Police and army bomb squads need a six-wheeled bomb disposal robot that goes to a suspect object in place of a technician. The operator drives it by camera from a distance, picks the object up or moves things off it, and brings the robot home. It works in streets, corridors and rough yards, in rain and mud, and rides to the scene in a van. The squads' own technicians look after it with hand tools, so wheels, drives and batteries must come out without stripping the machine.

One button on the robot must stop every drive and tool output while the cameras stay live. It charges from the 24 V, 5 A chargers that the squads already have. Any battery space is vented to EN 62485-2.

The maker is a small builder of special vehicles. It has machining, sheet metal, welding and electronics assembly in house, and regular suppliers for castings, mouldings, rubber, gears, heat treatment and coating.

| Need | Target or limit |
|---|---|
| Volume | 30 a year |
| Width | 800 mm at most |
| Length and height, arm folded for travel | 1,700 and 1,300 mm at most |
| Mass | 320 kg at most |
| Lift at arm's length | 30 kg, 1.3 m ahead of the front wheels |
| Lift close in, load hooked on | 75 kg |
| Gripper | opens 220 mm, grips with 400 N |
| Speed on the level | 2.5 km/h |
| Slope, arm drawn in | 25° |
| Ground clearance | 100 mm |
| Twisted ground, all wheels bearing | 12° of cross fall between the middle and either end |
| Mission on one charge | 2 h |
| Weather | rain and mud |

**Design reasoning**

**What the 30 kg load does to the vehicle**

The long lift sets almost everything. I plan a reach of 2.19 m from the turning axis to the middle of the jaws, which is 1.47 m past the front tyres. I estimate 18 kg for wrist and claw, 22 kg for the boom and 27 kg for lower arm and actuators. The moment about the turning axis is then about 132 kg m, or 1,295 N m. Divided by 305 kg, this puts the centre of mass about 0.43 m ahead of the middle. The front axle must stand further out, so the axle pitch is 500 mm. That leaves only 50 to 70 mm in hand, and mass high in the arm costs more than mass in the hull.

**Six wheels that follow twisted ground**

A rigid three-axle hull would lift wheels on a 12° twist. Sprung wheels would follow it, but the nose would dip as the arm takes its load. I fix the middle wheels to the hull and hang each end pair on an axle box that rolls 15° each way about a hollow 50 mm trunnion.

With both boxes free, the hull could flop sideways, so the front one has a spring-applied 600 N m tooth brake. The full load swung 25° off centre asks 1,295 × sin 25° = 547 N m, too near the brake's limit, so the load chart must stop at 18° and 400 N m; the model's still allows 25°. At the robot's sides the brake isn't enough by itself: 75 kg at 0.65 m asks about 93 × 0.65 × 9.81 = 593 N m. The centre of mass then lies 593 / (350 × 9.81) = 0.17 m out, inside the middle wheels at 0.275 m, and they carry it as long as both stand on level ground. The brake is lifted only with the arm drawn in. Buffered pegs end the roll.

The hull is 340 mm wide between the middle tyres and tapers to 270 mm at its ends. At full roll an end tyre leans in to 163 mm from the centre line at the height of the nose's top edge, where a straight hull would be struck.

**Turning on the spot**

Steered end wheels would have to swing atan(500/312) = 58° even at the full 800 mm width, with four more drives in the mud. Skid steering needs none.

Each 440 mm wheel has its own 60 N m gearmotor. A 25° slope with 5% rolling resistance asks 275 × 9.81 × 0.468 × 0.22 / 6 = 46 N m. An evenly loaded tyre that slips at friction 0.8 asks 79 N m, which is inside the 120 N m peak that the controller allows for 10 s. At 40 rpm the robot does 3.3 km/h. Each hub unbolts from outside with its motor, brake and bearings.

**An arm that folds over its own wheels**

One boom long enough for the brief would reach 2.02 m from the axis and stick far out of a 1,700 mm envelope. A telescope would fit, but its slides would carry the bending in grit. I use two links: a 615 mm lower arm that leans back for travel, and a 1,120 mm boom that comes forward over it.

Gravity asks about 1,210 N m at the shoulder. Two 12 kN linear actuators on a lever of at least 61 mm give 1,460. The elbow needs about 860 N m at full reach and (93 × 1.12 + 22 × 0.6) × 9.81 = 1,150 with 75 kg hanging close in, and a 20 kN actuator on at least 61 mm gives 1,220. That lever comes only with the boom 28° down; the margin is least about 15° down, at 1,300 against 1,110. I anchor that actuator on the turret, not on the lower arm. At a fixed length the boom then tilts only about 33° while the lower arm swings through 110°.

The turret turns on a crossed roller bearing of 173 kN static capacity. The tilting moment loads it with about 2 × 1.295 / 0.2275 = 11 kN. The slewing drive gives 56 × 108/18 = 336 N m before losses, 320 after them, enough torque for a fully stretched arm on a slope of about 14°; with the load at full reach, the robot tips forward on less than that, so a tilt sensor limits the arm.

**Wrist and claw**

Pitch needs 30 × 9.81 × 0.641 = 189 N m with the load centred between the jaw pads, plus about 41 for the wrist itself. A strain wave gearmotor of 260 N m lies in the boom's head, and its brake holds the load without power.

The claw rolls without end on a hollow spindle that houses the grip motor. Its 7 N m on a 3 mm lead screw makes about 5.9 kN at 40% efficiency. The weakest place is with the jaws shut: 2.95 kN × 22/109 = 0.6 kN at each jaw before link friction, so I count on 500 N. Parallel links open the jaws by 2 × 125 = 250 mm.

**Welded sheet for 30 a year**

Thirty a year doesn't repay casting patterns or moulds. Hull, axle boxes, lower arm and boom are laser-cut, folded and TIG welded, mostly in aluminium 5083. A steel boom skin of the same mass as my 3.42 mm aluminium would be 3.42 × 2.66 / 7.85 = 1.16 mm thick, which dents and warps. Bends get an inner radius of about 1.7 sheet thicknesses or more in 5083: 8 mm on the boom, 16 mm on the 6.35 mm hull.

Housings for rolling bearings are milled or turned in 6061. Pins, trunnions and most shafts are tempered 42CrMo4, and the axle, shoulder and elbow pivots run in phosphor bronze. Weld distortion would go straight into these bushes, so their sleeves and the elbow tube are welded in with 1 mm left in the bore and bored to size afterwards. The model draws the finished bores only, so the part drawings must add that millimetre. Deck and hatch side screws run in steel clinch nuts, since the arm pulls on the first and the others are undone often.

**Power, cables and the stop**

Two 12 V, 55 Ah blocks in series give 24 V and 1,320 Wh. Keeping half in reserve leaves 330 W on average for 2 h. Each side wall has three vents of 2.7 cm², 8.1 in all, where the standard asks 7.4.

The end wheels' leads pass through the trunnions, a slip ring serves the turret, cable chains run under the arm's legs, and a second slip ring feeds the claw. The stop button carries the main contactor's coil current itself. Pressing it drops wheels, arm, claw and tools, the brakes fall in, and the cameras keep their own feed. The mast camera's pan and tilt share that feed and stay live.

**Putting it together and getting back in**

The weldments are finished first, and the hubs are built on the bench. Axle boxes, switchgear and hubs go onto the hull, then the deck plate with the whole turret drive. Batteries go in through the two hatches. Arm base, lower arm, boom and wrist follow, then covers and wheels. Two hand holes under the boom reach the plugs in its narrow part.

**Check against the brief**

- Volume: met; nothing needs dedicated moulds or dies.
- Width: met, 725 mm.
- Length: met, about 1,500 mm with the claw hanging.
- Height: met, 1,150 mm.
- Mass: met, 275 kg.
- 30 kg lift: reach, torque and tipping met by calculation on level ground with the boom level, 1.47 m ahead of the tyres, but only within 18° of straight ahead and at 0.1 m/s. The arm's strength isn't shown until its legs are thickened. Missed at ground level, where the straight arm reaches only about 1.2 m ahead with the middle of the jaws and 1.29 m with their pads; at 1.3 m the middle of the jaws comes down to 0.2 m above the ground. Will the buyer accept that? 90 mm more boom would cure it, but leave the elbow only about 8% in hand at 75 kg. In other directions the load is held to 0.9 m from the turning axis. A sudden stop brings ½ × 305 × 0.1² = 1.5 J, against an estimated 8 J to tip.
- 75 kg lift: torque and tipping met by calculation, strength open as above; on level ground, hooked in the shut jaws, to 0.65 m from the axis at the robot's sides and to 0.9 m within 18° of straight ahead, where the front tyres already stand out to 0.72 m. The model's load chart still ends at 0.65 m all round. The moment ahead is 93 × 0.9 + 22 × 0.4 = 92.5 kg m, less than the long lift's 132. It puts the centre of mass 92.5 / 350 = 0.26 m out, well inside the wheels, and at 18° it asks 92.5 × 9.81 × sin 18° = 280 N m of the brake.
- Gripper: opening met, 250 mm; force met by calculation, 500 N.
- Speed: met, 3.3 km/h.
- Slope: met on torque; tyre grip to be tested, and tipping along and across the slope to be worked out.
- Clearance: met, 120 mm.
- Twist: 15° at the rear at all times; missed at the front unless the arm is drawn in and the lock lifted. Does the buyer need it with the arm out? A block under one middle wheel can still lift an end pair.
- Mission time: to be tested.
- Charging: to be tested; the inlet is rated at 5 A, but its 5 A fuse leaves nothing in hand at the charger's full current. It must become 7.5 A, with inlet, lead and plugs to match.
- Venting: met in the layout.
- Stop: missed for the mast camera's pan and tilt, which stay live; met in the layout for all other drives and the tools, and to be proved on each robot. The camera has one 12 V input for everything, so it must be bought with a second one for those two motors, fed through a converter from the 24 V behind the contactor.
- Service: met for wheels and batteries, which lift out through the hatches. To be tested for the wheel drives: the hubs unbolt from outside, but their leads are tied and plugged in inside the hull. Each end motor needs a plug pair just behind it, in reach through the axle box's lid; the middle motors unplug at their controllers, through the front hatch with its battery out. Not shown for the arm's actuators, whose plugs sit behind the turret box's glands, or for the claw's drives, whose leads are soldered: these need plug pairs in reach too. Missed for the turret drive, which hangs under the deck plate, and for the wrist's pitch drive, which sits between the boom head's plates. The first must unbolt from inside the hull and leave by a hatch; may the second be changed with its whole head?
- Rain and mud: to be tested. The battery vents are the likeliest way in for water. They sit behind the middle tyres, where mud can also block them, so they need guards that keep the 7.4 cm² free. The slewing ring opens into the hull and must be ordered with seals.

Other weak spots remain. Boring the axle pivots, the shoulder sleeves and the elbow tube after welding needs fixtures for the whole hull, lower arm and boom. With both shoulder actuators stalled, I estimate 113 MPa in the lower arm, about the yield beside a weld. Fatigue isn't worked out. The legs must be thickened to a factor of 1.5 and checked for fatigue, which costs tipping margin.

**Open points**

The model that follows has none of these changes yet.

- Before release: arm legs, load chart, mast feed, charger fuse, drive access, vent guards, ring seals, boring allowance on the part drawings.
- Awaiting the buyer: ground reach, front twist, boom head.

design.py (build123d, millimetres) builds the pieces and their assembly, and ends with product, the parts list, where each made piece names the folder of its shop programs. Its other words: bodies: what moves as one, the first standing still; joins: how the copies of a body hold; joints: a tree, each at 0 in the pose drawn; stops: copies that meet at the end of a range; loops: pins that close a linkage; couples: gears, screws, belts and cables; rolls: how it runs on the floor; order: each copy with the way it comes from, and how far; show: about six seconds of the product at work; along: threaded on before the wire is fixed; yearly: how many are made in a year; spec: the ratings, loads, sizes and flows of such a product; drives: what moves each axis; tools: tool points with their payload; harnesses: wires and cables with their ends, holds and runs, cut to length; tolerances: datums, sizes and fits that matter, by piece. Part 1 of 5:

FILE: design.py
"""Six-wheeled bomb disposal robot. The nose points to -y, the robot's left side is +x."""
import math

from build123d import *


# ---- stock and standards
T08, T15, T19, T23, T30, T34, T48, T64, T95 = 0.76, 1.52, 1.9, 2.28, 3.04, 3.42, 4.76, 6.35, 9.53  # sheet gauges
GASKET_SHEET, GASKET = 2.4, 1.6  # closed-cell EPDM foam as cut, and squeezed by a third, which takes 0.05 MPa
SQUEEZE = ((GASKET - GASKET_SHEET) / 2, (GASKET + GASKET_SHEET) / 2)
CLINCH = {4: (5.4, 7.9, 2), 5: (6.4, 8.7, 2), 6: (8.7, 11, 4)}  # self-clinching nuts: hole, body, height
BONDED = {4: (4.5, 7), 5: (5.7, 9), 6: (6.7, 11)}  # bonded seals, 1 thick
PRESS, PIN_LAND, RUN, SEAT = 0.05, 0.04, 0.05, 0.01  # on the shaft: bushes and pin lands over, running fits under, bearing seats (k6) over
SLIDE = 0.02  # under, on the seats of slow bearings whose ring no anvil can back: these go together by hand
PITCH = {3: 0.5, 4: 0.7, 5: 0.8, 6: 1, 8: 1.25, 10: 1.5, 12: 1.5, 16: 1.5}  # M12 and M16: gland threads, EN 60423
CLEAR = {3: 3.4, 4: 4.5, 5: 5.5, 6: 6.6, 8: 9, 10: 11}
CAP_HEAD = {3: (5.5, 2.5), 4: (7, 3), 5: (8.5, 4), 6: (10, 5), 8: (13, 6), 10: (16, 8)}  # ISO 4762: head, key
BUTTON_HEAD = {3: (5.7, 2), 4: (7.6, 2.5), 5: (9.5, 3), 6: (10.5, 4)}  # ISO 7380


def polar(radius, angle, centre=(0, 0)):
    return centre[0] + radius * math.cos(math.radians(angle)), centre[1] + radius * math.sin(math.radians(angle))


def bolt_circle(diameter, count, start=0, centre=(0, 0)):
    return [polar(diameter / 2, start + 360 * k / count, centre) for k in range(count)]


def grid(us, vs):
    return [(u, v) for u in us for v in vs]


def both(*sizes):
    return [side * size for size in sizes for side in (1, -1)]


# ---- wheels and hubs; lengths along the axle count from the robot's middle
TYRE_R, TYRE_W, TRACK, AXLE_PITCH, KNOBS = 220, 175, 550, 500, 22
RIM_R, BEAD_R, RIM_W, DISC_T = 116, 101, 140, 4  # 8 x 5.5 inch rim
STUDS = bolt_circle(100, 4, 45)
MOTOR_TAIL, MOTOR_FACE, MOTOR_D, MOTOR_SPIGOT = 28, 200, 100, 60
MOTOR_SCREWS = bolt_circle(86, 4)
HUB_BEARINGS, HUB_BEARING = (208, 243), (25, 52, 15)  # 6205
HUB_SEAL_AT, HUB_END, WHEEL_FLANGE, WHEEL_FACE = 260, 268, 272, 281
HUB_R, HUB_FLANGE_R, HUB_FLAT, HUB_FLANGE_T, HUB_PILOT = 66, 92, 71, 12, 110
HUB_SCREWS = grid([0], both(83)) + grid(both(30), both(78))
HUB_O_RING, HUB_GROOVE = (120, 2.5), (119.1, 125.9, 1.9)  # ISO 3601 face groove
AXLE_END_D, AXLE_KEY_AT, AXLE_KEY = 20, 184, (6, 28)  # DIN 6885

# ---- axle boxes and their pivots
BOX_X, BOX_Y, BOX_Z, BOX_BEND = 130, 62, 68, 8  # half sizes
BOX_LID_SCREWS = grid([-62, 0, 62], both(35))
TRUNNION_D, TRUNNION_BORE, TRUNNION_FLANGE = 50, 32, 8
TRUNNION_SCREWS = bolt_circle(88, 6)
PIVOT_O_RING, PIVOT_GROOVE = (46.5, 2), (46.6, 18, 21)  # ISO 3601 shaft groove
PIVOT_L, PIVOT_BORE, PIVOT_OD, PIVOT_COLLAR = 44, 58, 76, 4.9
LOCK_D, LOCK_HUB, LOCK_FLATS, LOCK_SCREWS = 166, 16, 43, bolt_circle(140, 8, 22.5)  # the front axle's roll lock
LOCK_PLAY = 0.1  # off the trunnion's flats, so that its hexagon slides into every hub
ROLL_STOP, STOP_X, STOP_D, STOP_SPAN, PEG_D, PEG_SPIGOT = 15, 50, 30, (4, 34), 24, 18  # degrees each way; 5 kN on a peg with one wheel lifted
STOP_Z = TYRE_R + (BOX_Z + STOP_D / 2 + STOP_X * math.sin(math.radians(ROLL_STOP))) / math.cos(math.radians(ROLL_STOP))

# ---- hull and deck
HULL_X, NOSE_X, WAIST_Y, HULL_Y = 170, 135, 165, 425  # half sizes
HULL_LOW, HULL_TOP, NOSE_TOP, HULL_BEND = 120, 380, 336, 16
FLOOR_Z, WALL_X, END_Y = HULL_LOW + T64, HULL_X - T64, HULL_Y - T95
NOSE_SLOPE = math.degrees(math.atan2(HULL_TOP - NOSE_TOP, HULL_Y - WAIST_Y))
SLOPE = Pos(0, WAIST_Y, HULL_TOP) * Rot(-NOSE_SLOPE, 0, 0) * Pos(0, 0, T64)  # the rear hatch's seat
HATCH_EDGE, NOSE_LIP = [(166, 12, 6), (135, 274, 6)], (133, 292, 10)
HOOK_XS, HOOK_W, HOOK_SPAN, HOOK_H = (-90, 0, 90), 40, (3, 20), 9  # they hold a hatch's upper edge down, under the deck
HATCH_OPENING = [(141, 32, 16), (114, 244, 16)]
HATCH_KNOBS = grid(both(80), [254])
HATCH_SIDE_SCREWS = grid(both(150), [56]) + grid(both(137), [150]) + grid(both(125), [244])
HATCH_SCREWS = HATCH_SIDE_SCREWS + HATCH_KNOBS
VENT_D, VENTS = 32, grid([-70, 0, 70], [357])  # 8 cm2 free in each side wall; EN 62485-2 asks 7.4 for 12 cells of 55 Ah
HANDLE_X, HANDLE_FEET, HANDLE_H, HANDLE_D, HANDLE_BEND = 106, (104, 222), 44, 12, 18
DECK_X, DECK_Y, DECK_T, DECK_RIM, DECK_BORE, DECK_OPENING = 175, 160, 18, 4, 243, (146, 143)
DECK_LOW = HULL_TOP + T64 + GASKET
DECK_Z = DECK_LOW + DECK_T
DECK_SCREWS = grid(both(156), both(55, 135))
FENDER_X, FENDER_Y, FENDER_Z, FENDER_SLOPE, NOTCH_X = 315, 145, 458, 55, 200
FENDER_SCREWS = grid([-100, 0, 100], [DECK_LOW + DECK_T / 2])
BATTERY, BATTERY_Y, POSTS, POST_Z = (229, 138, 208), 217, grid(both(-85), [45]), 212  # 12 V 55 Ah block
BAR_X, BAR_W, BATTERY_ROD, BATTERY_SLIDE = 127, 30, 225, 50
BATTERY_TOP = FLOOR_Z + T19 + BATTERY[2]
BOARD, BOARD_T, BOARD_LIFT = (110, 74), 1.6, 8
BOARD_HOLES = grid(both(50.5), both(32.5))
POWER_BOARD, DECK_BOARD = (-70, 295), (0, -88)  # on the rear wall, and under the turret drive plate
CONTROLLERS, CONTACTOR, FUSE_BLOCK, MINUS_BAR = grid(both(78), [-100]), (104, 102), (-21, 102), (0, 0)
FEET = {"controller": grid(both(60), [0]), "contactor": grid(both(30), [0]), "fuse block": grid(both(73), [0]), "minus bar": grid(both(69), [0])}
CONTROLLER_STUDS, CONTACTOR_STUDS, MINUS_STUDS = grid(both(18), [30]), grid([-22], both(26)), grid(range(-55, 56, 22), [0])
FUSE_INLETS, FUSE_OUTLETS = grid([58], both(26)), grid(range(-55, 34, 22), [-26])
STUD_Z, LUG_T = 22, 1.2  # the switchgear's terminal faces; a crimped ring
CHARGE_AT, TETHER_AT, HATCH_GLAND = (-25, 100), (20, 100), (-86, 146)  # on the hatch
ISOLATOR_AT = (10, 312)  # in the rear wall

# ---- camera heads: x forward from the tail, z up from the underside
CAMERA_L, CAMERA_H, CAMERA_WALL, CAMERA_ROUND = 150, 60, 7, 8
CAMERA_PLAN = [(0, 36, 9), (52, 36, 20), (108, 68, 14), (CAMERA_L, 68, 9)]
CAMERA_ROOM = [(CAMERA_WALL + 1, 28, 11), (54, 28, 20), (110, 60, 11), (CAMERA_L - CAMERA_WALL, 60, 11)]
CAMERA_FLOOR_SCREWS = grid([26], both(32)) + grid([128], both(64))
LENS_D, LAMP_D, LAMP_Y, LENS_Z = 25, 20, 38, 28
BEZEL_SCREWS, WINDOW_T, PURGE_PLUG = grid(both(21), [LENS_Z - 14, LENS_Z + 14]), 2, (17, 0)
BEZEL_X = CAMERA_L + GASKET + WINDOW_T
CAMERA_EARS, CAMERA_GLAND = grid([15, 36], [20]), (27, 44)
BRACKET_SCREWS, BRACKET_PLAY = grid([30], both(24)), 0.6  # the bent ears stand wider than the case, and their screws spring them in
BRACKET_Y = CAMERA_PLAN[0][1] + BRACKET_PLAY / 2
NOSE_CAMERA = (126, 9, -5)  # place along its seat, lift, tilt
HATCH_NUTS = [(v, NOSE_CAMERA[0] + u) for u, v in BRACKET_SCREWS]
WRIST_CAMERA = (64, 38, 11)

# ---- turret
RING_BORE, RING_OD, RING_H, RING_PITCH, RING_SINK = 160, 295, 35, 227.5, 10.8
RING_INNER, RING_OUTER = bolt_circle(184, 12, 15), bolt_circle(270, 12, 15)
RING_LAND, RING_PILOT = 210, RING_BORE - 0.3  # what bears on the inner ring, and what enters it
SLEW_MODULE, SLEW_TEETH, SLEW_PINION, SLEW_FACE, SLEW_GEAR_H, SLEW_RECESS = 2, 108, 18, 20, 42, 8
SLEW_ANGLE = 50
PINION_AT = polar(SLEW_MODULE * (SLEW_TEETH + SLEW_PINION) / 2, SLEW_ANGLE)
SLEW_SHAFT, SLEW_KEY, SLEW_HUB = 18, 6, (30, 8)  # 100 MPa on the key at 56 N m
SLEW_SPIGOT, SLEW_SCREWS = 40, grid(both(30), both(30))
DRIVE_POSTS, DRIVE_POST_L = [(133, 130), (0, 131), (133, 0), (-133, 0)], 30
DRIVE_PLATE_Z = DECK_LOW - DRIVE_POST_L - T95
SLIP_SCREWS, SLIP_DOG, SLIP_FLOAT = bolt_circle(68, 3, 30), (17, 11), 1.5  # the rotor floats in its slot by more than the 1.05 that the mesh setting and the pilots add up to
BASE_X, BASE_Z, BASE_T = 217, 464, 18
BASE_TOP, RISER_H, RISER_BORE = BASE_Z + BASE_T, BASE_Z - DECK_Z - RING_H, 146
LEG_X, FORK, CHEEK_T, LUG_FORK = 172, 60, 15, 31
CHEEK_XS = both(LEG_X + (FORK + CHEEK_T) / 2, LEG_X - (FORK + CHEEK_T) / 2)
LUG_XS = both((LUG_FORK + CHEEK_T) / 2)
ANCHOR, SHOULDER = (-140, 530), (-30, 520)  # y, z
CHEEK_SCREWS, LUG_SCREWS = (-160, -120, -62, 2), (-158, -122)
CHEEK_DOWELS, DOWEL, DOWEL_L = (ANCHOR[0], SHOULDER[0]), 8, 20
JUNCTION, JUNCTION_H, JUNCTION_WALL, JUNCTION_FLOOR = (100, -34, 112), 68, 8, 4  # half width, front, back
JUNCTION_FEET, JUNCTION_LID_SCREWS = grid(both(68), [-6, 88]), grid(both(95.5), [-20, 39, 98]) + grid(both(33), [-29.5, 107.5])
JUNCTION_BOARD, JUNCTION_FRONT, JUNCTION_SIDE = (0, 64), grid([66, -72, -44], [22]), (36, 30)

# ---- lower arm: y along it from the shoulder
ARM_L, ARM_ANGLE, EAR = 615, 30, (597, 74)
LEG_TUBE, LEG_SPAN, LEG_R = 40, (40, 575), 27
LEG_WALL, BRIDGE_BEND = 4, 8
PIN_D, BUSH_OD, BUSH_COLLAR, SLEEVE_OD, SMALL_PIN = 25, 31, 3, 42, 16
KEEPER_SCREWS, KEEPER_D, KEEPER_T = bolt_circle(39, 3, 90), 50, 5
SLEEVE_L = FORK - 2 * BUSH_COLLAR - 0.4
ARM_X = LEG_X + 30  # the elbow sleeves' outer ends
BRIDGE_SPAN, CHAIN_SPAN, CHAIN_LINKS, CHAIN_H = (190, 360), (215, 475), 10, 32
CHAIN_SCREWS, CHAIN_TIES = grid([0], [CHAIN_SPAN[0] - 7, CHAIN_SPAN[1] + 7]), (CHAIN_SPAN[0] - 21, CHAIN_SPAN[1] + 21)
ARM = Pos(0, *SHOULDER) * Rot(ARM_ANGLE, 0, 0)
ACTUATOR_W, ACTUATOR_H, ROD_D, POD = 58, 62, 24, 56

# ---- boom: x along it from the elbow, y to the robot's left
BOOM_L, BOOM_ANGLE, BOOM_END = 1120, 2, 1050
BOOM_Y, BOOM_TOP, BOOM_LOW, BOOM_BEND = 75, 55, -75, 8
HOUSING_Y, HOUSING_TOP, HOUSING_BACK, KINK, NECK = 110, 98, -70, 255, 460
BOOM_ROOF = [(HOUSING_BACK, BOOM_LOW + T34), (HOUSING_BACK, 62), (-34, HOUSING_TOP), (KINK, HOUSING_TOP), (NECK, BOOM_TOP), (BOOM_END, BOOM_TOP)]
BOOM_PLAN = [(HOUSING_BACK, HOUSING_Y), (KINK, HOUSING_Y), (NECK, BOOM_Y), (BOOM_END, BOOM_Y)]
BOOM_PIN, WELL_Y, WELL_TOP, WELL_END, ROD_EYE = 150, 34, 26, 420, 38
BAY_Z, ELBOW_TUBE_Y, PIN_TUBE_OD = WELL_TOP + T48, HOUSING_Y + 3, 28
BOOM_BOARDS = {"Driver board": Pos(172, 46, 0), "Tool board": Pos(68, 0, 0) * Rot(0, 0, 90), "Command board": Pos(172, -46, 0)}
LID, LID_OPENING = (-26, 248, 108), (-8, 230, 90)
LID_SCREWS = grid([-17, 68, 154, 239], both(99)) + grid([-17, 239], [0])
STOP_BUTTON, AERIALS, ELBOW_GLAND = (45, 0), grid([14], both(62)), (-38, 50)
KEY_SWITCH, DRAINS = (0, 42), grid([-58], both(75))
HAND_HOLES, HAND_HOLE, HAND_COVER = (530, 850), (65, 45), (83, 63)  # under the boom
HAND_SCREWS = grid([-74, 0, 74], both(54)) + grid(both(74), [0])
SIDE_SCREWS = [(560, -50), (655, 25), (725, -25)]  # they blank the mounting points for accessories
ROOF_PORT, ROOF_O_RING, ROOF_GROOVE = 22, (25, 2), (24.4, 29.8, 1.5)  # under the mast and the socket row
PAN_TILT_X, PAN_TILT_SCREWS, TILT_Z = 560, grid(both(60), both(40)), 112
ROOF = Pos(KINK, 0, HOUSING_TOP) * Rot(0, math.degrees(math.atan2(HOUSING_TOP - BOOM_TOP, NECK - KINK)), 0) * Pos(140, 0, 0)
FLANK_ANGLE, FLANK_SOCKET = math.degrees(math.atan2(HOUSING_Y - BOOM_Y, NECK - KINK)), 160
TOOL_POLES = {"Tool socket": 22, "Tool return socket": -2}  # a red and a black terminal, by their heights
SOCKET_ROW_SCREWS = grid([0], both(62))
HEAD_IN, HEAD_TOP, HEAD_LOW, HEAD_JOINT, HEAD_BACK, HEAD_CHIN = 50, BOOM_TOP + GASKET, BOOM_LOW - GASKET, BOOM_END - BOOM_L, -172, 36
TONGUE_Y, TONGUE_TOP, TONGUE_LOW = BOOM_Y - T34 - T08, BOOM_TOP - T34 - 0.8, BOOM_LOW + T34 + 0.8  # what enters the welded boom; shims take up its width
HEAD_SCREWS, CAP_SCREWS, CAP_LAP = grid([-160, -120], [-54, 34]), grid([-52], both(62)), 16
HEAD_DOWELS, HEAD_POSTS, HEAD_POST_D = grid([-140], [-54, 34]), grid([-96], [-56, 36]), 20  # 4.2 kN on a dowel at the pitch drive's peak
HEAD_POST_SEAT = HEAD_IN + 12  # the posts' screw heads lie under the shims
PITCH_SCREWS, PITCH_BEARING, PITCH_BEARING_AT = bolt_circle(76, 6), (30, 47, 9), 55  # 6906
SPLINE_MODULE, SPLINE_TEETH, SPLINE_SPAN, PITCH_SEAL_D = 1.25, 21, (0, 40), 35  # involute spline, 20 MPa on its flanks at 330 N m
BOOM = Pos((ARM * Pos(0, ARM_L, 0)).position) * Rot(0, 0, -90) * Rot(0, -BOOM_ANGLE, 0)
HEAD = BOOM * Pos(BOOM_L, 0, 0)

# ---- wrist and claw: x along the claw from the pitch axis
WRIST_ANGLE = 48
WRIST = HEAD * Rot(0, WRIST_ANGLE, 0)
WRIST_Y, WRIST_Z, CHEEK_FLOOR, CHEEK_Y, CHEEK_KINK = 77, 62, 87, 111, 225
WALL_SPAN, WALL_WEB, NOSE_SPAN = (86, 102), 6, (250, 295)
CHEEK_TAPER = 24
HUMP_X, HUMP_SOCKET = 50, (98, 64)
CHEEK_EDGE = [(CHEEK_KINK, 46), (HUMP_X, 46, 8), (HUMP_X, 84, 6), (-48, 86, 40), (-95, 35, 50), (-55, -WRIST_Z, 50), (CHEEK_KINK, -WRIST_Z)]
CHEEK_POCKET = [(210, 35, 11), (39, 35, 11), (39, 73, 8), (-43, 75, 30), (-82, 33, 40), (-48, -51, 40), (210, -51, 11)]
CHEEK_COVER_SCREWS = [(217, 39), (217, -55), (120, 40.5), (120, -56.5), (10, -56.5), (10, 79.5), (-78, 10)]
STUB_SCREWS, STUB_DOWELS, STUB_DOWEL, STUB_FLANGE = bolt_circle(54, 6), bolt_circle(54, 2, 90), 8, (70, 5)
WALL_SCREWS, NOSE_SCREWS = grid([sum(WALL_SPAN) / 2], [-6, 24]), grid([266], [-42, 26])
WRIST_COVER_SCREWS = grid([sum(WALL_SPAN) / 2, 285], both(70))
CHEEK_WINDOW, WRIST_SOCKETS = (132, 14), grid([236], TOOL_POLES.values())
ROLL_BEARINGS, ROLL_BEARING, ROLL_SEAL_AT = (250, 272), (55, 80, 13), 286.5  # 6911
ROLL_MODULE, ROLL_TEETH, ROLL_PINION, ROLL_GEAR_SPAN = 1.5, 60, 20, (229, 243)
ROLL_SHAFT, ROLL_SHAFT_KEY, ROLL_HUB = 12, 4, (22, 10)  # 60 MPa on the key at 11 N m
ROLL_ANGLE, ROLL_KEY_AT, ROLL_KEY = -36, 239.5, (6, 18)
ROLL_MOTOR = polar(ROLL_MODULE * (ROLL_TEETH + ROLL_PINION) / 2, ROLL_ANGLE)
SMALL_MOTOR_D, SMALL_TAIL_D, SMALL_SPIGOT, SMALL_SCREWS = 42, 33, 25, bolt_circle(33, 4, 45)
ROLL_POSTS, ROLL_POST_L, CLAW_SLIP_SCREWS = [(48, 46), (-48, 46), (-48, -46)], 30, bolt_circle(64, 3, 90)
ROLL_PLATE_X = NOSE_SPAN[0] - ROLL_POST_L - T64
GRIP_MOTOR_X, FLANGE_X, FLANGE_D, FLANGE_PILOT, FLANGE_SCREWS = 292, 304, 92, 44, bolt_circle(78, 6)
NECK_D, NECK_FLANGE, THRUST_X, SLOT_X, PALM_X, PALM_END = 62, 8, 312, 326, 394, 416
GRIP_SCREW_D, GRIP_LEAD, GRIP_THREAD, GRIP_JOURNAL = 12, 3, (327, PALM_X - 0.2), 8
GRIP_SHAFT, CROSS_PIN, CROSS_PIN_X = 10, 4, 305  # 105 MPa on the pin at 7 N m
LINK_L, CRANK_L, LINK_SHUT, LINK_OPEN, CRANK_SHUT, CLAW_PIN = 110, 28, -8, 88, 232, 10
OUTER_PIVOT, INNER_PIVOT = (356, 64), (405, 27)
OUTER_TIP, INNER_TIP = polar(LINK_L, LINK_SHUT, OUTER_PIVOT), polar(LINK_L, LINK_SHUT, INNER_PIVOT)
CRANK_PIN = polar(CRANK_L, CRANK_SHUT, OUTER_PIVOT)
GRIP_TRAVEL = polar(CRANK_L, CRANK_SHUT + LINK_OPEN - LINK_SHUT, OUTER_PIVOT)[0] - CRANK_PIN[0]
JAW_GAP = 20
PALM_Z = JAW_GAP / 2 + T64
LINK_Z = PALM_Z + 0.2
PALM_SCREWS, JAW_SPACER, TIP_SCREWS, TIP_X, PAD_T = grid([0], both(21)), (552, 58), [(632, 16), (647, 11)], 664, 3
PAD_SPAN = (624, 658)


# ======== features that the pieces are built from
CUT, KEEP = Mode.SUBTRACT, Mode.INTERSECT
X, Y, Z = Vector(1, 0, 0), Vector(0, 1, 0), Vector(0, 0, 1)
WAY = {"x": X, "y": Y, "z": Z}


def across(axis, at):
    """The sketch plane across an axis: x has (y, z), y has (x, z), z has (x, y)."""
    return {"x": Plane.YZ.offset(at), "y": Plane.XZ.offset(-at), "z": Plane.XY.offset(at)}[axis]


def outline(points, plane=Plane.XY):
    """A closed sketch through corners (u, v); a third number rounds the corner, or chamfers it if negative."""
    corners = []
    for before, here, after in zip(points[-1:] + points[:-1], points, points[1:] + points[:1]):
        corner, size = Vector(here[:2]), here[2] if len(here) > 2 else 0
        back, on = (Vector(before[:2]) - corner).normalized(), (Vector(after[:2]) - corner).normalized()
        half = math.radians(back.get_angle(on)) / 2
        setback = size / math.tan(half) if size > 0 else -size
        crown = corner + (back + on).normalized() * (size / math.sin(half) - size) if size > 0 else None
        corners.append((corner + back * setback, crown, corner + on * setback))
    with BuildSketch(plane, mode=Mode.PRIVATE) as sketch:
        with BuildLine():
            for (start, crown, end), following in zip(corners, corners[1:] + corners[:1]):
                if crown is not None:
                    ThreePointArc(start, crown, end)
                elif (end - start).length > 1e-6:
                    Line(start, end)
                if (following[0] - end).length > 1e-6:
                    Line(end, following[0])
        make_face()
    return sketch.sketch


def mirrored(half, about="v"):
    """A whole outline from its half, mirrored about the sketch's u or v axis."""
    su, sv = (-1, 1) if about == "v" else (1, -1)
    return list(half) + [(su * p[0], sv * p[1], *p[2:]) for p in reversed(half)]


def rectangle(u0, u1, v0, v1, r=0):
    return [(u0, v0, r), (u1, v0, r), (u1, v1, r), (u0, v1, r)]


def sheet_faces(path, t, r):
    """Both faces of a bent sheet that lies to the right of a path, with inside radius r."""
    ways = [(Vector(b) - Vector(a)).normalized() for a, b in zip(path, path[1:])]
    near, far = [], []
    for point, a, b in zip(path, ways[:1] + ways, ways + ways[-1:]):
        turn = a.cross(b).Z
        shift = Vector(a.Y + b.Y, -a.X - b.X) * (t / (1 + a.dot(b)))
        radii = (0, 0) if abs(turn) < 1e-9 else (r, r + t) if turn > 0 else (r + t, r)
        near.append((*point, radii[0]))
        far.append((point[0] + shift.X, point[1] + shift.Y, radii[1]))
    return near, far


def bent(path, t, r):
    near, far = sheet_faces(path, t, r)
    return near + far[::-1]


def pad(axis, points, start, end, mode=Mode.ADD, on=Location()):
    """Extrudes an outline along an axis of the frame 'on'."""
    plane = Plane(on * across(axis, min(start, end)).location)
    extrude(outline(points, plane), abs(end - start), dir=heading(on, WAY[axis]), mode=mode)


def rounds(axis, centres, d, start, end, mode=Mode.ADD, on=Location()):
    with BuildSketch(Plane(on * across(axis, min(start, end)).location), mode=Mode.PRIVATE) as sketch:
        with Locations(*centres):
            Circle(d / 2)
    extrude(sketch.sketch, abs(end - start), dir=heading(on, WAY[axis]), mode=mode)


def holes(axis, centres, d, start, end, on=Location()):
    rounds(axis, centres, d, start, end, CUT, on)


def tapped(axis, centres, m, mouth, end):
    """Blind tapped holes: the thread to 'end', the tap drill three pitches further."""
    holes(axis, centres, m, mouth, end)
    holes(axis, centres, round(m - PITCH[m] + 0.01, 1), end, end + math.copysign(3 * PITCH[m], end - mouth))


def hexagon(flats, start, end, mode=Mode.ADD, centre=(0, 0)):
    pad("z", bolt_circle(flats / math.cos(math.pi / 6), 6, 0, centre), start, end, mode)


def turned(profile):
    """Revolves a profile of (radius, z) about z."""
    revolve(outline(profile, Plane.XZ), Axis.Z)


def key_seat(d, key, at):
    """A DIN 6885 seat on the +x side of a shaft along z."""
    with BuildSketch(across("x", d / 2 - key[0] / 2 - 0.5), mode=Mode.PRIVATE) as sketch:
        with Locations((0, at)):
            SlotOverall(key[1], key[0], rotation=90)
    extrude(sketch.sketch, key[0], mode=CUT)


def keyway_top(d, w):
    return d / 2 + w / 2 - 0.2


def keyed_bore(d, w, start, end):
    holes("z", CENTRE, d, start, end)
    pad("z", rectangle(0, keyway_top(d, w), -w / 2, w / 2), start, end, CUT)


def teeth(module, count, start, end):
    """Cuts involute tooth gaps, 20 degrees, into a blank; a tooth stands on +x."""
    pitch_r = module * count / 2
    base, root, tip = pitch_r * math.cos(math.radians(20)), pitch_r - 1.25 * module, pitch_r + 1.05 * module

    def unwound(r):
        angle = math.acos(min(base / r, 1))
        return math.degrees(math.tan(angle) - angle)

    def flank(r, side):
        return polar(r, side * (90 / count + math.degrees(BACKLASH * module / 2 / pitch_r) + unwound(r) - unwound(pitch_r)))

    low = max(base, root)
    with BuildSketch(mode=Mode.PRIVATE) as gap:
        with BuildLine():
            for side in (1, -1):
                ThreePointArc(flank(low, side), flank((low + tip) / 2, side), flank(tip, side))
                if low > root:
                    Line(flank(root, side), flank(low, side))
            Line(flank(root, 1), flank(root, -1))
            Polyline(flank(tip, 1), (tip + module, 0), flank(tip, -1))
        make_face()
    with BuildSketch(across("z", start), mode=Mode.PRIVATE) as gaps:
        with PolarLocations(0, count, 180 / count):
            add(gap.sketch)
    extrude(gaps.sketch, end - start, dir=Z, mode=CUT)


def heading(frame, way):
    return (frame * Pos(way)).position - frame.position


def spot(frame, *point):
    return (frame * Pos(*point)).position


def facing(point, way, x_way=None):
    """A place whose z points along 'way'."""
    return Location(Plane(point, x_dir=x_way if x_way is not None else Y if abs(way.X) > 0.9 else X, z_dir=way))


def moved(points, by):
    return [(u + by[0], v + by[1]) for u, v in points]


def flank(side, z):
    """The tapered side of the elbow housing, at a tool socket."""
    return Pos(KINK, side * HOUSING_Y, 0) * Rot(0, 0, -side * FLANK_ANGLE) * facing((FLANK_SOCKET, 0, z), Y * side)


def face_groove(groove, face):
    """An ISO 3601 groove for an O-ring, round z."""
    revolve(outline(rectangle(groove[0] / 2, groove[1] / 2, face, face + groove[2]), Plane.XZ), Axis.Z, mode=CUT)


def cradle(camera):
    """A camera head in its bracket."""
    return Pos(0, 0, camera[1]) * Rot(0, camera[2], 0)


CENTRE, BACKLASH = [(0, 0)], 0.08
CIRCLIPS = {10: (9.6, 1, 1.1), 16: (15.2, 1, 1.1), 25: (23.9, 1.2, 1.3), 55: (52, 2, 2.15)}  # DIN 471: groove, ring, slot
CIRCLIP_LUGS = {10: (3.3, 1.8, 1.5, 3, 2.4), 16: (3.7, 2.2, 1.7, 3.4, 3.3), 25: (4.4, 3, 2, 4, 4.2), 55: (7.2, 5.4, 2.5, 5, 6.3)}  # lug, back, hole, width, gap


def groove(d, face, way, r):
    """Profile corners of a circlip groove that starts at 'face' and runs in 'way', on a shaft of radius r."""
    root, _, width = CIRCLIPS[d]
    corners = [(r, face), (root / 2, face), (root / 2, face + way * width), (r, face + way * width)]
    return corners if way > 0 else corners[::-1]


# ======== hull
HULL_PLAN = mirrored([(NOSE_X, -HULL_Y), (HULL_X, -WAIST_Y, HULL_BEND + T64), (HULL_X, WAIST_Y, HULL_BEND + T64), (NOSE_X, HULL_Y)])
HULL_RIDGE = [(HULL_Y, NOSE_TOP), (WAIST_Y, HULL_TOP), (-WAIST_Y, HULL_TOP), (-HULL_Y, NOSE_TOP)]
ENDS = {"rear": Location(), "front": Rot(0, 0, 180)}


def make_hull_floor():
    with BuildPart() as floor:
        pad("z", HULL_PLAN, 0, T64)
    return floor.part


def make_hull_side():
    short = 1 - T95 / (HULL_Y - WAIST_Y)
    tip = (HULL_X + (NOSE_X - HULL_X) * short, WAIST_Y + (HULL_Y - WAIST_Y) * short)
    with BuildPart() as side:
        pad("z", bent([tip, (HULL_X, WAIST_Y), (HULL_X, -WAIST_Y), (tip[0], -tip[1])], T64, HULL_BEND), FLOOR_Z, HULL_TOP + 1)
        pad("x", sheet_faces(HULL_RIDGE, T64, HULL_BEND)[0] + [(-HULL_Y, 0), (HULL_Y, 0)], 0, 2 * HULL_X, KEEP)
        holes("x", [(0, TYRE_R)], HUB_PILOT + 0.3, 0, HULL_X)
        holes("x", moved(HUB_SCREWS, (0, TYRE_R)), CLEAR[6], 0, HULL_X)
        holes("x", VENTS, VENT_D + 0.3, 0, HULL_X)
    return side.part


def make_hub_pad():  # welded inside the wall, so that a middle hub unbolts from outside
    with BuildPart() as nuts:
        pad("z", rectangle(*both(40), 69, 92, 5), 0, T95)
        holes("z", [p for p in HUB_SCREWS if p[1] > 0], 6, 0, T95)
    return nuts.part


def hull_end(front):
    with BuildPart() as end:
        pad("y", rectangle(*both(NOSE_X + 1.3), FLOOR_Z, NOSE_TOP), END_Y, HULL_Y)
        holes("y", [(0, TYRE_R)], PIVOT_OD + 0.3, END_Y, HULL_Y)
        holes("y", grid(both(STOP_X), [STOP_Z]), PEG_SPIGOT + 0.3, END_Y, HULL_Y)
        if front:
            holes("y", moved(LOCK_SCREWS, (0, TYRE_R)), CLEAR[6], END_Y, HULL_Y)
        else:
            holes("y", [ISOLATOR_AT], 22.3, END_Y, HULL_Y)
            tapped("y", moved(BOARD_HOLES, POWER_BOARD), 3, END_Y, END_Y + 5.5)
    return end.part


def make_hull_end():
    return hull_end(False)


def make_front_hull_end():
    return hull_end(True)


def make_hatch_hook():
    (back, tip), throat, under = HOOK_SPAN, HATCH_EDGE[0][1] - 0.5, GASKET + T48
    with BuildPart() as hook:
        pad("x", [(back, 0), (throat, 0), (throat, under), (tip, under, -1), (tip, HOOK_H), (back, HOOK_H)], *both(HOOK_W / 2))
    return hook.part


def make_hull_top():
    with BuildPart() as top:
        pad("x", bent(HULL_RIDGE, T64, HULL_BEND), -HULL_X, HULL_X)
        pad("z", mirrored([(NOSE_X - 1.3, -HULL_Y - 10), (HULL_X, -WAIST_Y), (HULL_X, WAIST_Y), (NOSE_X - 1.3, HULL_Y + 10)]), 0, 2 * HULL_TOP, KEEP)
        pad("z", rectangle(*both(DECK_OPENING[0]), *both(DECK_OPENING[1]), 6), HULL_TOP, HULL_TOP + T64, CUT)
        holes("z", DECK_SCREWS, CLINCH[6][0], HULL_TOP, HULL_TOP + T64)
        for end in ENDS.values():
            pad("z", mirrored(HATCH_OPENING), -T64 - 1, 1, CUT, end * SLOPE)
            holes("z", HATCH_SIDE_SCREWS, CLINCH[5][0], -T64 - 1, 1, end * SLOPE)
            holes("z", HATCH_KNOBS, 5, -T64 - 1, 1, end * SLOPE)
    return top.part


def sleeve(bore, outside, length, stock=0):
    """'stock' widens the chamfers by what is later cut from the bore and the faces."""
    inner, outer = -0.6 - 2 * stock, -0.6 - stock
    with BuildPart() as tube:
        turned([(bore / 2, 0, inner), (outside / 2, 0, outer), (outside / 2, length, outer), (bore / 2, length, inner)])
    return tube.part


def make_pivot_sleeve():
    return sleeve(PIVOT_BORE, PIVOT_OD, PIVOT_L)


def make_stop_peg():
    with BuildPart() as peg:
        turned([(0, 1 - T95), (PEG_SPIGOT / 2, 1 - T95, -1), (PEG_SPIGOT / 2, 0), (PEG_D / 2, 0), (PEG_D / 2, STOP_SPAN[1], -1), (0, STOP_SPAN[1])])
    return peg.part


def bush(bore, outside, length, collar_d, collar):
    with BuildPart() as part:
        r, bore = (outside + PRESS) / 2, bore + PRESS  # the bore closes to size as the bush is pressed in
        turned([(bore / 2, -length, -0.5), (r, -length, -0.6), (r, 0), (collar_d / 2, 0), (collar_d / 2, collar, -0.4), (bore / 2, collar, -0.6)])
    return part.part


def make_pivot_bush():
    return bush(TRUNNION_D, PIVOT_BORE, 20, 68, PIVOT_COLLAR)


def make_arm_bush():
    return bush(PIN_D, BUSH_OD, 22, 40, BUSH_COLLAR)


def hatch(sockets):
    with BuildPart() as lid:
        pad("z", mirrored(HATCH_EDGE if sockets else [HATCH_EDGE[0], NOSE_LIP]), 0, T48)
        holes("z", HATCH_SCREWS, CLEAR[5], 0, T48)
        holes("z", grid(both(HANDLE_X), HANDLE_FEET), CLEAR[6], 0, T48)
        holes("z", HATCH_NUTS, CLINCH[5][0], 0, T48)
        holes("z", [HATCH_GLAND], 12, 0, T48)
        if sockets:
            holes("z", [CHARGE_AT, TETHER_AT], 16, 0, T48)
    return lid.part


def make_front_hatch():
    return hatch(False)


def make_rear_hatch():
    return hatch(True)


def make_hatch_gasket():
    with BuildPart() as gasket:
        pad("z", mirrored([HATCH_EDGE[0], (NOSE_X, 263, 6)]), *SQUEEZE)
        pad("z", mirrored(HATCH_OPENING), *SQUEEZE, CUT)
        holes("z", HATCH_SCREWS, 12.4, *SQUEEZE)
    return gasket.part


def make_handle():
    span = HANDLE_FEET[1] - HANDLE_FEET[0]
    with BuildPart() as handle:
        with BuildLine(Plane.YZ):
            FilletPolyline((0, 0), (0, HANDLE_H), (span, HANDLE_H), (span, 0), radius=HANDLE_BEND)
        with BuildSketch():
            Circle(HANDLE_D / 2)
        sweep()
        tapped("z", grid([0], [0, span]), 6, 0, 14)
    return handle.part


def make_deck_plate():
    with BuildPart() as plate:
        pad("z", rectangle(*both(DECK_X), *both(DECK_Y), 8), 0, DECK_T + DECK_RIM)
        holes("z", CENTRE, RING_OD + RUN, DECK_T, DECK_T + DECK_RIM)  # centres the slewing ring
        chamfer(plate.edges().filter_by(GeomType.CIRCLE).group_by(Axis.Z)[-1].sort_by(SortBy.RADIUS)[-1], 0.6)
        holes("z", CENTRE, DECK_BORE, 0, DECK_T)
        holes("z", RING_OUTER, 10, 0, DECK_T)
        holes("z", DECK_SCREWS, CLEAR[6], 0, DECK_T + DECK_RIM)
        tapped("z", DRIVE_POSTS, 8, 0, 11)
        for side in (1, -1):
            tapped("x", moved(FENDER_SCREWS, (0, -DECK_LOW)), 6, side * DECK_X, side * (DECK_X - 14))
    return plate.part


def make_deck_gasket():
    with BuildPart() as gasket:
        pad("z", rectangle(*both(HULL_X), *both(DECK_Y), 8), *SQUEEZE)
        pad("z", rectangle(*both(DECK_OPENING[0]), *both(DECK_OPENING[1]), 6), *SQUEEZE, CUT)
        holes("z", DECK_SCREWS, 12.4, *SQUEEZE)
    return gasket.part


def make_deck_half():
    foot = polar(165, -FENDER_SLOPE, (FENDER_Y, FENDER_Z))
    with BuildPart() as deck:
        pad("x", bent([(-foot[0], foot[1]), (-FENDER_Y, FENDER_Z), (FENDER_Y, FENDER_Z), foot], T30, 4), 0, FENDER_X)
        pad("z", rectangle(*both(NOTCH_X), *both(FENDER_Y - 2)), FENDER_Z - 10, FENDER_Z, CUT)
        for end in ENDS.values():
            slope = end * Pos(0, FENDER_Y, FENDER_Z) * Rot(-FENDER_SLOPE, 0, 0)
            pad("z", mirrored([(NOTCH_X, -10), (NOTCH_X, 8), (186, 44, 4)]), -8, 1, CUT, slope)  # the turret's notch
            pad("z", mirrored([(HULL_X, 81, 4), (HULL_X, 156, 4), (FENDER_X + 1, 122), (FENDER_X + 1, 170)]), -8, 1, CUT, slope)  # astride the hull
    return deck.part


def make_deck_bracket():
    under = FENDER_Z - T30
    with BuildPart() as bracket:
        pad("y", bent([(DECK_X, DECK_LOW), (DECK_X, 420), (NOTCH_X + 2, under), (NOTCH_X + 40, under)], T30, 4), *both(FENDER_Y - 6))
        holes("x", FENDER_SCREWS, CLEAR[6], DECK_X, DECK_X + T30)
    return bracket.part


def make_battery_tray():
    lip = BATTERY[1] / 2 + 3
    with BuildPart() as tray:
        pad("x", bent([(-lip, 20), (-lip, T19), (lip, T19), (lip, 20)], T19, 3), *both(BATTERY[0] / 2))
    return tray.part


def make_contactor_link():
    span = CONTACTOR[0] + CONTACTOR_STUDS[0][0] - FUSE_BLOCK[0] - FUSE_INLETS[0][0]
    with BuildPart() as link:
        pad("z", rectangle(-8, span + 8, *both(7.5), 5), 0, T30)
        holes("z", grid([0, span], [0]), CLEAR[6], 0, T30)
    return link.part


def make_battery_bar():
    with BuildPart() as bar:
        pad("z", rectangle(*both(BAR_X + 8), *both(BAR_W / 2), 6), 0, T48)
        holes("z", grid(both(BAR_X), [0]), CLEAR[6], 0, T48)
    return bar.part


def make_floor_boss():
    with BuildPart() as boss:
        pad("z", rectangle(*both(10), *both(15), 5), 0, T95)
        holes("z", CENTRE, 6, 0, T95)
    return boss.part


# ======== axle boxes (the hull lies toward -y) and hubs (z along the axle)
def make_axle_box():
    back = T95 - BOX_Y
    with BuildPart() as box:
        pad("x", bent([(back, BOX_Z), (BOX_Y, BOX_Z), (BOX_Y, -BOX_Z), (back, -BOX_Z)], T48, BOX_BEND), *both(BOX_X - T95))
        pad("z", rectangle(*both(55), *both(27), 8), -BOX_Z, T48 - BOX_Z, CUT)
        holes("z", BOX_LID_SCREWS, CLINCH[4][0], -BOX_Z, T48 - BOX_Z)
    return box.part


def make_axle_box_back():
    with BuildPart() as back:
        pad("z", rectangle(*both(BOX_X - T95), *both(BOX_Z)), -T95, 0)
        holes("z", CENTRE, TRUNNION_D + 0.3, -T95, 0)
        holes("z", TRUNNION_SCREWS, 8, -T95, 0)
    return back.part


def hub_flats(start, end):
    pad("z", rectangle(*both(HUB_FLAT), *both(2 * HUB_FLANGE_R)), start, end, KEEP)


def make_axle_box_flange():
    with BuildPart() as flange:
        rounds("z", CENTRE, 2 * HUB_FLANGE_R, BOX_X - T95, BOX_X)
        hub_flats(0, BOX_X)
        holes("z", CENTRE, HUB_PILOT + 0.3, 0, BOX_X)
        holes("z", HUB_SCREWS, CLEAR[6], 0, BOX_X)
    return flange.part


def box_cover(span, window):
    with BuildPart() as cover:
        pad("z", rectangle(*both(70), *both(43), 8), *span)
        if window:
            pad("z", rectangle(*both(55), *both(27), 8), *span, CUT)
        holes("z", BOX_LID_SCREWS, CLEAR[4], *span)
    return cover.part


def make_axle_box_lid():
    return box_cover((0, T30), False)


def make_axle_box_gasket():
    return box_cover(SQUEEZE, True)


TRUNNION_JOURNAL = TRUNNION_FLANGE + PIVOT_L + 2 * PIVOT_COLLAR + 0.2
TRUNNION_THREAD, TRUNNION_RELIEF, TRUNNION_NUT = 40, 2.5, 9  # M40 x 1.5, for a KM8 lock nut


def trunnion_thread(hub):
    """Where the thread starts and ends, behind a washer or hub of that length."""
    return TRUNNION_JOURNAL + hub - 0.5, TRUNNION_JOURNAL + hub + TRUNNION_NUT + 0.5


def trunnion(hub, locked):
    r, bore, thread, (root, near, far), (start, end) = (TRUNNION_D - RUN) / 2, TRUNNION_BORE / 2, TRUNNION_THREAD / 2, PIVOT_GROOVE, trunnion_thread(hub)
    seat, relief = 24 if locked else LOCK_FLATS / 2, start - TRUNNION_RELIEF
    with BuildPart() as part:
        turned([(bore, -4, -1.5), (r, -4, -0.6), (r, 0), (55, 0), (55, TRUNNION_FLANGE, -0.5), (r, TRUNNION_FLANGE),
                (r, near), (root / 2, near), (root / 2, far), (r, far), (r, TRUNNION_JOURNAL, -0.4), (seat, TRUNNION_JOURNAL), (seat, relief, -0.6),
                (thread - 1.2, relief), (thread - 1.2, start), (thread, start), (thread, end, -1.2), (bore, end, -1.5)])
        if locked:
            with BuildSketch(across("z", TRUNNION_JOURNAL)):
                Circle(r)
                RegularPolygon((LOCK_FLATS - LOCK_PLAY) / 2, 6, major_radius=False, mode=CUT)
            extrude(amount=hub, mode=CUT)
        with Locations(*[(x, y, TRUNNION_FLANGE) for x, y in TRUNNION_SCREWS]):
            CounterSinkHole(CLEAR[8] / 2, 9, counter_sink_angle=90)
    return part.part


def make_trunnion():
    return trunnion(T48, False)


def make_front_trunnion():
    return trunnion(LOCK_HUB, True)


def make_thrust_washer():
    return ring(LOCK_FLATS + 0.3, 68, 0, T48)


def hub_housing(face, screw_hole):
    seat, (inner, outer) = (HUB_BEARING[1] - SEAT) / 2, HUB_BEARINGS
    room, spigot, shoulder = MOTOR_D / 2 + 1, MOTOR_SPIGOT / 2, seat - 3
    with BuildPart() as housing:
        turned([(room, face - 4, -0.6), (HUB_PILOT / 2, face - 4, -0.8), (HUB_PILOT / 2, face), (HUB_FLANGE_R, face), (HUB_FLANGE_R, face + HUB_FLANGE_T),
                (HUB_R, face + HUB_FLANGE_T, 2), (HUB_R, MOTOR_FACE + 12, -4), (35, MOTOR_FACE + 12, 2), (35, HUB_END, -1.5), (seat, HUB_END, -0.8),
                (seat, outer), (shoulder, outer), (shoulder, inner + HUB_BEARING[2]), (seat, inner + HUB_BEARING[2]), (seat, MOTOR_FACE + 4, -0.6),
                (spigot, MOTOR_FACE + 4), (spigot, MOTOR_FACE, -0.6), (room, MOTOR_FACE)])
        face_groove(HUB_GROOVE, face)
        hub_flats(0, HUB_END)
        holes("z", HUB_SCREWS, screw_hole, face, face + HUB_FLANGE_T)
        holes("z", MOTOR_SCREWS, CLEAR[6], MOTOR_FACE, MOTOR_FACE + 12)
    return housing.part


def make_hub_housing():
    return hub_housing(BOX_X, 6)


def make_middle_hub_housing():
    return hub_housing(HULL_X, CLEAR[6])


def make_stub_axle():
    end, seat, shoulder = (AXLE_END_D - 0.02) / 2, (HUB_BEARING[0] + SEAT) / 2, HUB_BEARINGS[1] + HUB_BEARING[2]
    with BuildPart() as axle:
        turned([(0, 167), (end, 167, -1), (end, MOTOR_FACE + 3), (seat, MOTOR_FACE + 3, -0.8), *groove(25, HUB_BEARINGS[0], -1, seat), (seat, shoulder),
                (16, shoulder, -0.8), (16, WHEEL_FLANGE, 2), (62, WHEEL_FLANGE), (62, WHEEL_FACE, -0.6), (28, WHEEL_FACE), (28, WHEEL_FACE + 8, -2), (0, WHEEL_FACE + 8)])
        key_seat(AXLE_END_D, AXLE_KEY, AXLE_KEY_AT)
        holes("z", STUDS, 10, WHEEL_FLANGE, WHEEL_FACE)
        holes("z", MOTOR_SCREWS, 12, WHEEL_FLANGE, WHEEL_FACE)  # the driver's way to the motor screws
    return axle.part


# ======== turret
def make_turret_gear():
    tip, pilot = SLEW_MODULE * (SLEW_TEETH + 2) / 2, RING_PILOT / 2
    with BuildPart() as gear:
        turned([(75, SLEW_RECESS, -1), (101, SLEW_RECESS, 0.8), (101, 0, -0.6), (tip, 0), (tip, SLEW_FACE), (102, SLEW_FACE, 1), (102, SLEW_GEAR_H, -0.6), (pilot, SLEW_GEAR_H), (pilot, SLEW_GEAR_H + 5, -0.8), (75, SLEW_GEAR_H + 5, -1)])
        teeth(SLEW_MODULE, SLEW_TEETH, 0, SLEW_FACE)
        holes("z", RING_INNER, CLEAR[10], 0, SLEW_GEAR_H)
    return gear.part


def pinion(module, count, width, bore, key, hub):
    tip = module * (count + 2) / 2
    with BuildPart() as gear:
        turned([(bore / 2, -hub[1], -0.4), (hub[0] / 2, -hub[1], -0.4), (hub[0] / 2, 0), (tip, 0), (tip, width), (bore / 2, width, -0.4)])
        teeth(module, count, 0, width)
        keyed_bore(bore, key, -hub[1], width)
    return gear.part


def make_turret_pinion():
    return pinion(SLEW_MODULE, SLEW_PINION, SLEW_FACE, SLEW_SHAFT, SLEW_KEY, SLEW_HUB)

def make_turret_drive_plate():
    with BuildPart() as plate:
        pad("z", [(143, 140, 8), (-12, 140, 8), (-143, 12, 8), (-143, -12, 8), (-58, -40, 8), (-58, -128, 8), (58, -128, 8), (58, -40, 8), (143, -12, 8)], 0, T95)
        pad("z", rectangle(*both(40), -114, -56, 8), 0, T95, CUT)
        tapped("z", moved(BOARD_HOLES, DECK_BOARD), 3, 0, 5.5)
        holes("z", [PINION_AT], SLEW_SPIGOT + 0.3, 0, T95)
        holes("z", CENTRE, 40, 0, T95)
        holes("z", DRIVE_POSTS, CLEAR[8], 0, T95)  # their play sets the mesh
        holes("z", moved(SLEW_SCREWS, PINION_AT), CLEAR[6], 0, T95)
        holes("z", SLIP_SCREWS, 4, 0, T95)
    return plate.part


def make_turret_riser():
    pilot, bore = RING_PILOT / 2, RISER_BORE / 2
    with BuildPart() as riser:
        turned([(bore, -5, -1), (pilot, -5, -0.8), (pilot, 0), (RING_LAND / 2, 0, -0.6), (RING_LAND / 2, RISER_H, -0.6), (pilot, RISER_H), (pilot, RISER_H + 3, -0.8), (bore, RISER_H + 3, -1)])
        holes("z", RING_INNER, CLEAR[10], 0, RISER_H)
    return riser.part


BASE_SCREWS = grid(CHEEK_XS, CHEEK_SCREWS) + grid(LUG_XS, LUG_SCREWS)
BASE_DOWELS = grid(CHEEK_XS, CHEEK_DOWELS) + grid(LUG_XS, ANCHOR[:1])


def make_arm_base():
    with BuildPart() as base:
        pad("z", mirrored([(BASE_X, -172, 4), (BASE_X, 60, 20), (120, 118, 20)]), 0, BASE_T)
        holes("z", CENTRE, RING_BORE, 0, 4)
        chamfer(base.edges().filter_by(GeomType.CIRCLE).group_by(Axis.Z)[0].sort_by(SortBy.RADIUS)[-1], 0.6)
        pad("z", rectangle(*both(*(half + SLIP_FLOAT for half in SLIP_DOG)), 7), 0, BASE_T, CUT)  # drives the slip ring
        holes("z", RING_INNER, CLEAR[10], 0, BASE_T)
        holes("z", RING_INNER, 17.5, BASE_T - RING_SINK, BASE_T)
        holes("z", BASE_SCREWS, CLEAR[8], 0, BASE_T)
        holes("z", BASE_SCREWS, 13.5, 0, 8.5)
        holes("z", JUNCTION_FEET, 5, 0, BASE_T)
        holes("z", BASE_DOWELS, DOWEL, 0, BASE_T)
    return base.part


def make_shoulder_cheek():
    half = CHEEK_T / 2
    with BuildPart() as cheek:
        pad("x", [(-170, BASE_TOP), (16, BASE_TOP), (-2, 548, 22), (-52, 548, 18), (-72, 516, 12), (-102, 516, 12), (-120, 552, 16), (-164, 552, 20)], -half, half)
        holes("x", [SHOULDER], PIN_D, -half, half)
        holes("x", [ANCHOR], SMALL_PIN, -half, half)
        chamfer([e for e in cheek.edges().filter_by(GeomType.CIRCLE) if e.is_closed], 0.6)
        holes("x", moved(KEEPER_SCREWS, SHOULDER), 5, -half, half)
        tapped("z", grid([0], CHEEK_SCREWS), 8, BASE_TOP, BASE_TOP + 18)
        holes("z", grid([0], CHEEK_DOWELS), DOWEL, BASE_TOP, BASE_TOP + 13)
    return cheek.part


def make_anchor_lug():
    half = CHEEK_T / 2
    with BuildPart() as lug:
        pad("x", [(ANCHOR[0] + u, *rest) for u, *rest in mirrored([(30, BASE_TOP), (21, 552, 20)])], -half, half)
        holes("x", [ANCHOR], SMALL_PIN, -half, half)
        chamfer([e for e in lug.edges().filter_by(GeomType.CIRCLE) if e.is_closed], 0.6)
        tapped("z", grid([0], LUG_SCREWS), 8, BASE_TOP, BASE_TOP + 18)
        holes("z", [(0, ANCHOR[0])], DOWEL, BASE_TOP, BASE_TOP + 13)
    return lug.part


def junction_plan(inset, r):
    half, front, back = JUNCTION
    return rectangle(inset - half, half - inset, front + inset, back - inset, r)


def make_turret_box():
    half, front, _ = JUNCTION
    with BuildPart() as box:
        pad("z", junction_plan(0, 10), 0, JUNCTION_H)
        pad("z", junction_plan(JUNCTION_WALL + 1, 11), JUNCTION_FLOOR, JUNCTION_H, CUT)
        holes("z", CENTRE, 40, 0, JUNCTION_FLOOR)
        holes("z", JUNCTION_FEET, CLEAR[5], 0, JUNCTION_FLOOR)
        holes("z", moved(BOARD_HOLES, JUNCTION_BOARD), 3, 0, JUNCTION_FLOOR)
        tapped("z", JUNCTION_LID_SCREWS, 4, JUNCTION_H, JUNCTION_H - 10)
        holes("y", JUNCTION_FRONT, 16, front, front + JUNCTION_WALL + 1)
        holes("x", [JUNCTION_SIDE], 16, -half, half)
    return box.part


def make_turret_box_lid():
    with BuildPart() as lid:
        pad("z", junction_plan(0, 10), 0, T30)
        holes("z", JUNCTION_LID_SCREWS, CLEAR[4], 0, T30)
    return lid.part


def make_turret_box_gasket():
    with BuildPart() as gasket:
        pad("z", junction_plan(0, 10), *SQUEEZE)
        pad("z", junction_plan(JUNCTION_WALL + 1, 11), *SQUEEZE, CUT)
        holes("z", JUNCTION_LID_SCREWS, CLEAR[4], *SQUEEZE)
    return gasket.part


# ======== lower arm
def make_leg_plate():
    with BuildPart() as plate:
        with BuildSketch(across("x", 0)):
            add(outline([(0, -LEG_R), (ARM_L, -LEG_R), polar(LEG_R, 20, (ARM_L, 0)), polar(20, 20, EAR), polar(20, 112, EAR), (430, LEG_R, 60), (0, LEG_R)]))
            with Locations((0, 0), (ARM_L, 0)):
                Circle(LEG_R)
            with Locations(EAR):
                Circle(20)
        extrude(amount=T64 / 2, both=True)
        holes("x", [(0, 0), (ARM_L, 0)], SLEEVE_OD + 0.3, -T64, T64)
        holes("x", [EAR], SMALL_PIN, -T64, T64)
    return plate.part


def make_leg_tube():
    half = LEG_TUBE / 2
    with BuildPart() as tube:
        pad("y", rectangle(*both(half), *both(half), 4), *LEG_SPAN)
        pad("y", rectangle(*both(half - LEG_WALL), *both(half - LEG_WALL)), *LEG_SPAN, CUT)
        holes("z", CHAIN_SCREWS, 3, -half, 0)
    return tube.part


LEG_INSIDE = LEG_X - LEG_TUBE / 2 - T64


def make_arm_bridge():
    with BuildPart() as bridge:
        pad("x", bent([(BRIDGE_SPAN[1], 8), (BRIDGE_SPAN[1], -22), (BRIDGE_SPAN[0], -22), (BRIDGE_SPAN[0], 8)], T48, BRIDGE_BEND), *both(LEG_INSIDE))
    return bridge.part


def make_shoulder_sleeve():  # both are bored in line and faced after welding
    return sleeve(BUSH_OD, SLEEVE_OD, SLEEVE_L)


def make_elbow_sleeve():
    inner, plate = ELBOW_TUBE_Y + BUSH_COLLAR + 0.4, LEG_X + LEG_TUBE / 2 + T64
    with BuildPart() as tube:
        turned([(PIN_D / 2, inner, -0.8), (SLEEVE_OD / 2, inner, -0.8), (SLEEVE_OD / 2, plate), (KEEPER_D / 2, plate), (KEEPER_D / 2, ARM_X, -0.5), (PIN_D / 2, ARM_X, -0.8)])
        tapped("z", ELBOW_KEEPER, 4, ARM_X, ARM_X - 9)
    return tube.part


ELBOW_KEEPER = bolt_circle(34, 3, 90)


def make_shoulder_pin():
    r, length = (PIN_D - RUN) / 2, FORK + 2 * CHEEK_T
    with BuildPart() as pin:
        turned([(0, -length), (r, -length, -1.5), (r, 0), (KEEPER_D / 2, 0), (KEEPER_D / 2, KEEPER_T, -0.8), (0, KEEPER_T)])
        holes("z", KEEPER_SCREWS, CLEAR[5], 0, KEEPER_T)
    return pin.part


def through_pin(d, half, m, lead_in=1.5):
    r = (d - RUN) / 2
    with BuildPart() as pin:
        turned([(0, -half), (r, -half, -lead_in), (r, half, -lead_in), (0, half)])
        for side in (1, -1):
            tapped("z", CENTRE, m, side * half, side * (half - 18))
    return pin.part


def make_elbow_pin():
    return through_pin(PIN_D, ARM_X, 8)


def make_elbow_keeper():
    with BuildPart() as keeper:
        rounds("z", CENTRE, KEEPER_D, 0, T48)
        holes("z", CENTRE, CLEAR[8], 0, T48)
        holes("z", ELBOW_KEEPER, CLEAR[4], 0, T48)
    return keeper.part


def clevis_pin(d, grip):
    """The land under its head is a light press fit, so that the pin turns in the eye and not in the fork."""
    r, land = (d - RUN) / 2, (d + PIN_LAND) / 2
    with BuildPart() as pin:
        turned([(0, -grip - 3.5), (r, -grip - 3.5, -0.8), *groove(d, -grip, -1, r), (r, -4.5), (land, -4), (land, 0), (d / 2 + 3, 0), (d / 2 + 3, 3, -0.8), (0, 3)])
    return pin.part


GRIPS = {"Anchor pin": FORK + 2 * CHEEK_T + 0.3, "Lug pin": LUG_FORK + 2 * CHEEK_T + 0.3, "Ear pin": LEG_TUBE + 2 * T64 + 0.5, "Claw pin": 2 * (LINK_Z + T64) + 0.2}


def make_anchor_pin():
    return clevis_pin(SMALL_PIN, GRIPS["Anchor pin"])


def make_lug_pin():
    return clevis_pin(SMALL_PIN, GRIPS["Lug pin"])


def make_ear_pin():
    return clevis_pin(SMALL_PIN, GRIPS["Ear pin"])


def make_boom_pin():
    return through_pin(SMALL_PIN, ELBOW_TUBE_Y - 0.1, 6)


def make_claw_pin():
    return clevis_pin(CLAW_PIN, GRIPS["Claw pin"])


# ======== boom
def boom_side(side):
    path = [(HOUSING_BACK + T34, HOUSING_Y), *BOOM_PLAN[1:]]
    with BuildPart() as wall:
        pad("z", [(x, side * y, r) for x, y, r in bent(path, T34, BOOM_BEND)], BOOM_LOW, HOUSING_TOP)
        pad("y", sheet_faces(BOOM_ROOF, T34, BOOM_BEND)[1] + [(BOOM_END, BOOM_LOW + T34)], *both(2 * HOUSING_Y), KEEP)
        for centres, d in ((CENTRE, SLEEVE_OD + 0.3), ([(BOOM_PIN, 0)], PIN_TUBE_OD + 0.3), ([ELBOW_GLAND], 16.2), (SIDE_SCREWS, CLINCH[5][0]),
                           (moved(HEAD_SCREWS, (BOOM_L, 0)), CLEAR[6]), (moved(HEAD_DOWELS, (BOOM_L, 0)), DOWEL)):
            holes("y", centres, d, 0, side * HOUSING_Y)
        for z in TOOL_POLES.values():
            holes("z", CENTRE, 12.2, -T34 - 1, 1, flank(side, z))
    return wall.part


def make_left_boom_side():
    return boom_side(1)


def make_right_boom_side():
    return boom_side(-1)


def lid_plan(sizes):
    return rectangle(sizes[0], sizes[1], *both(sizes[2]), 8)
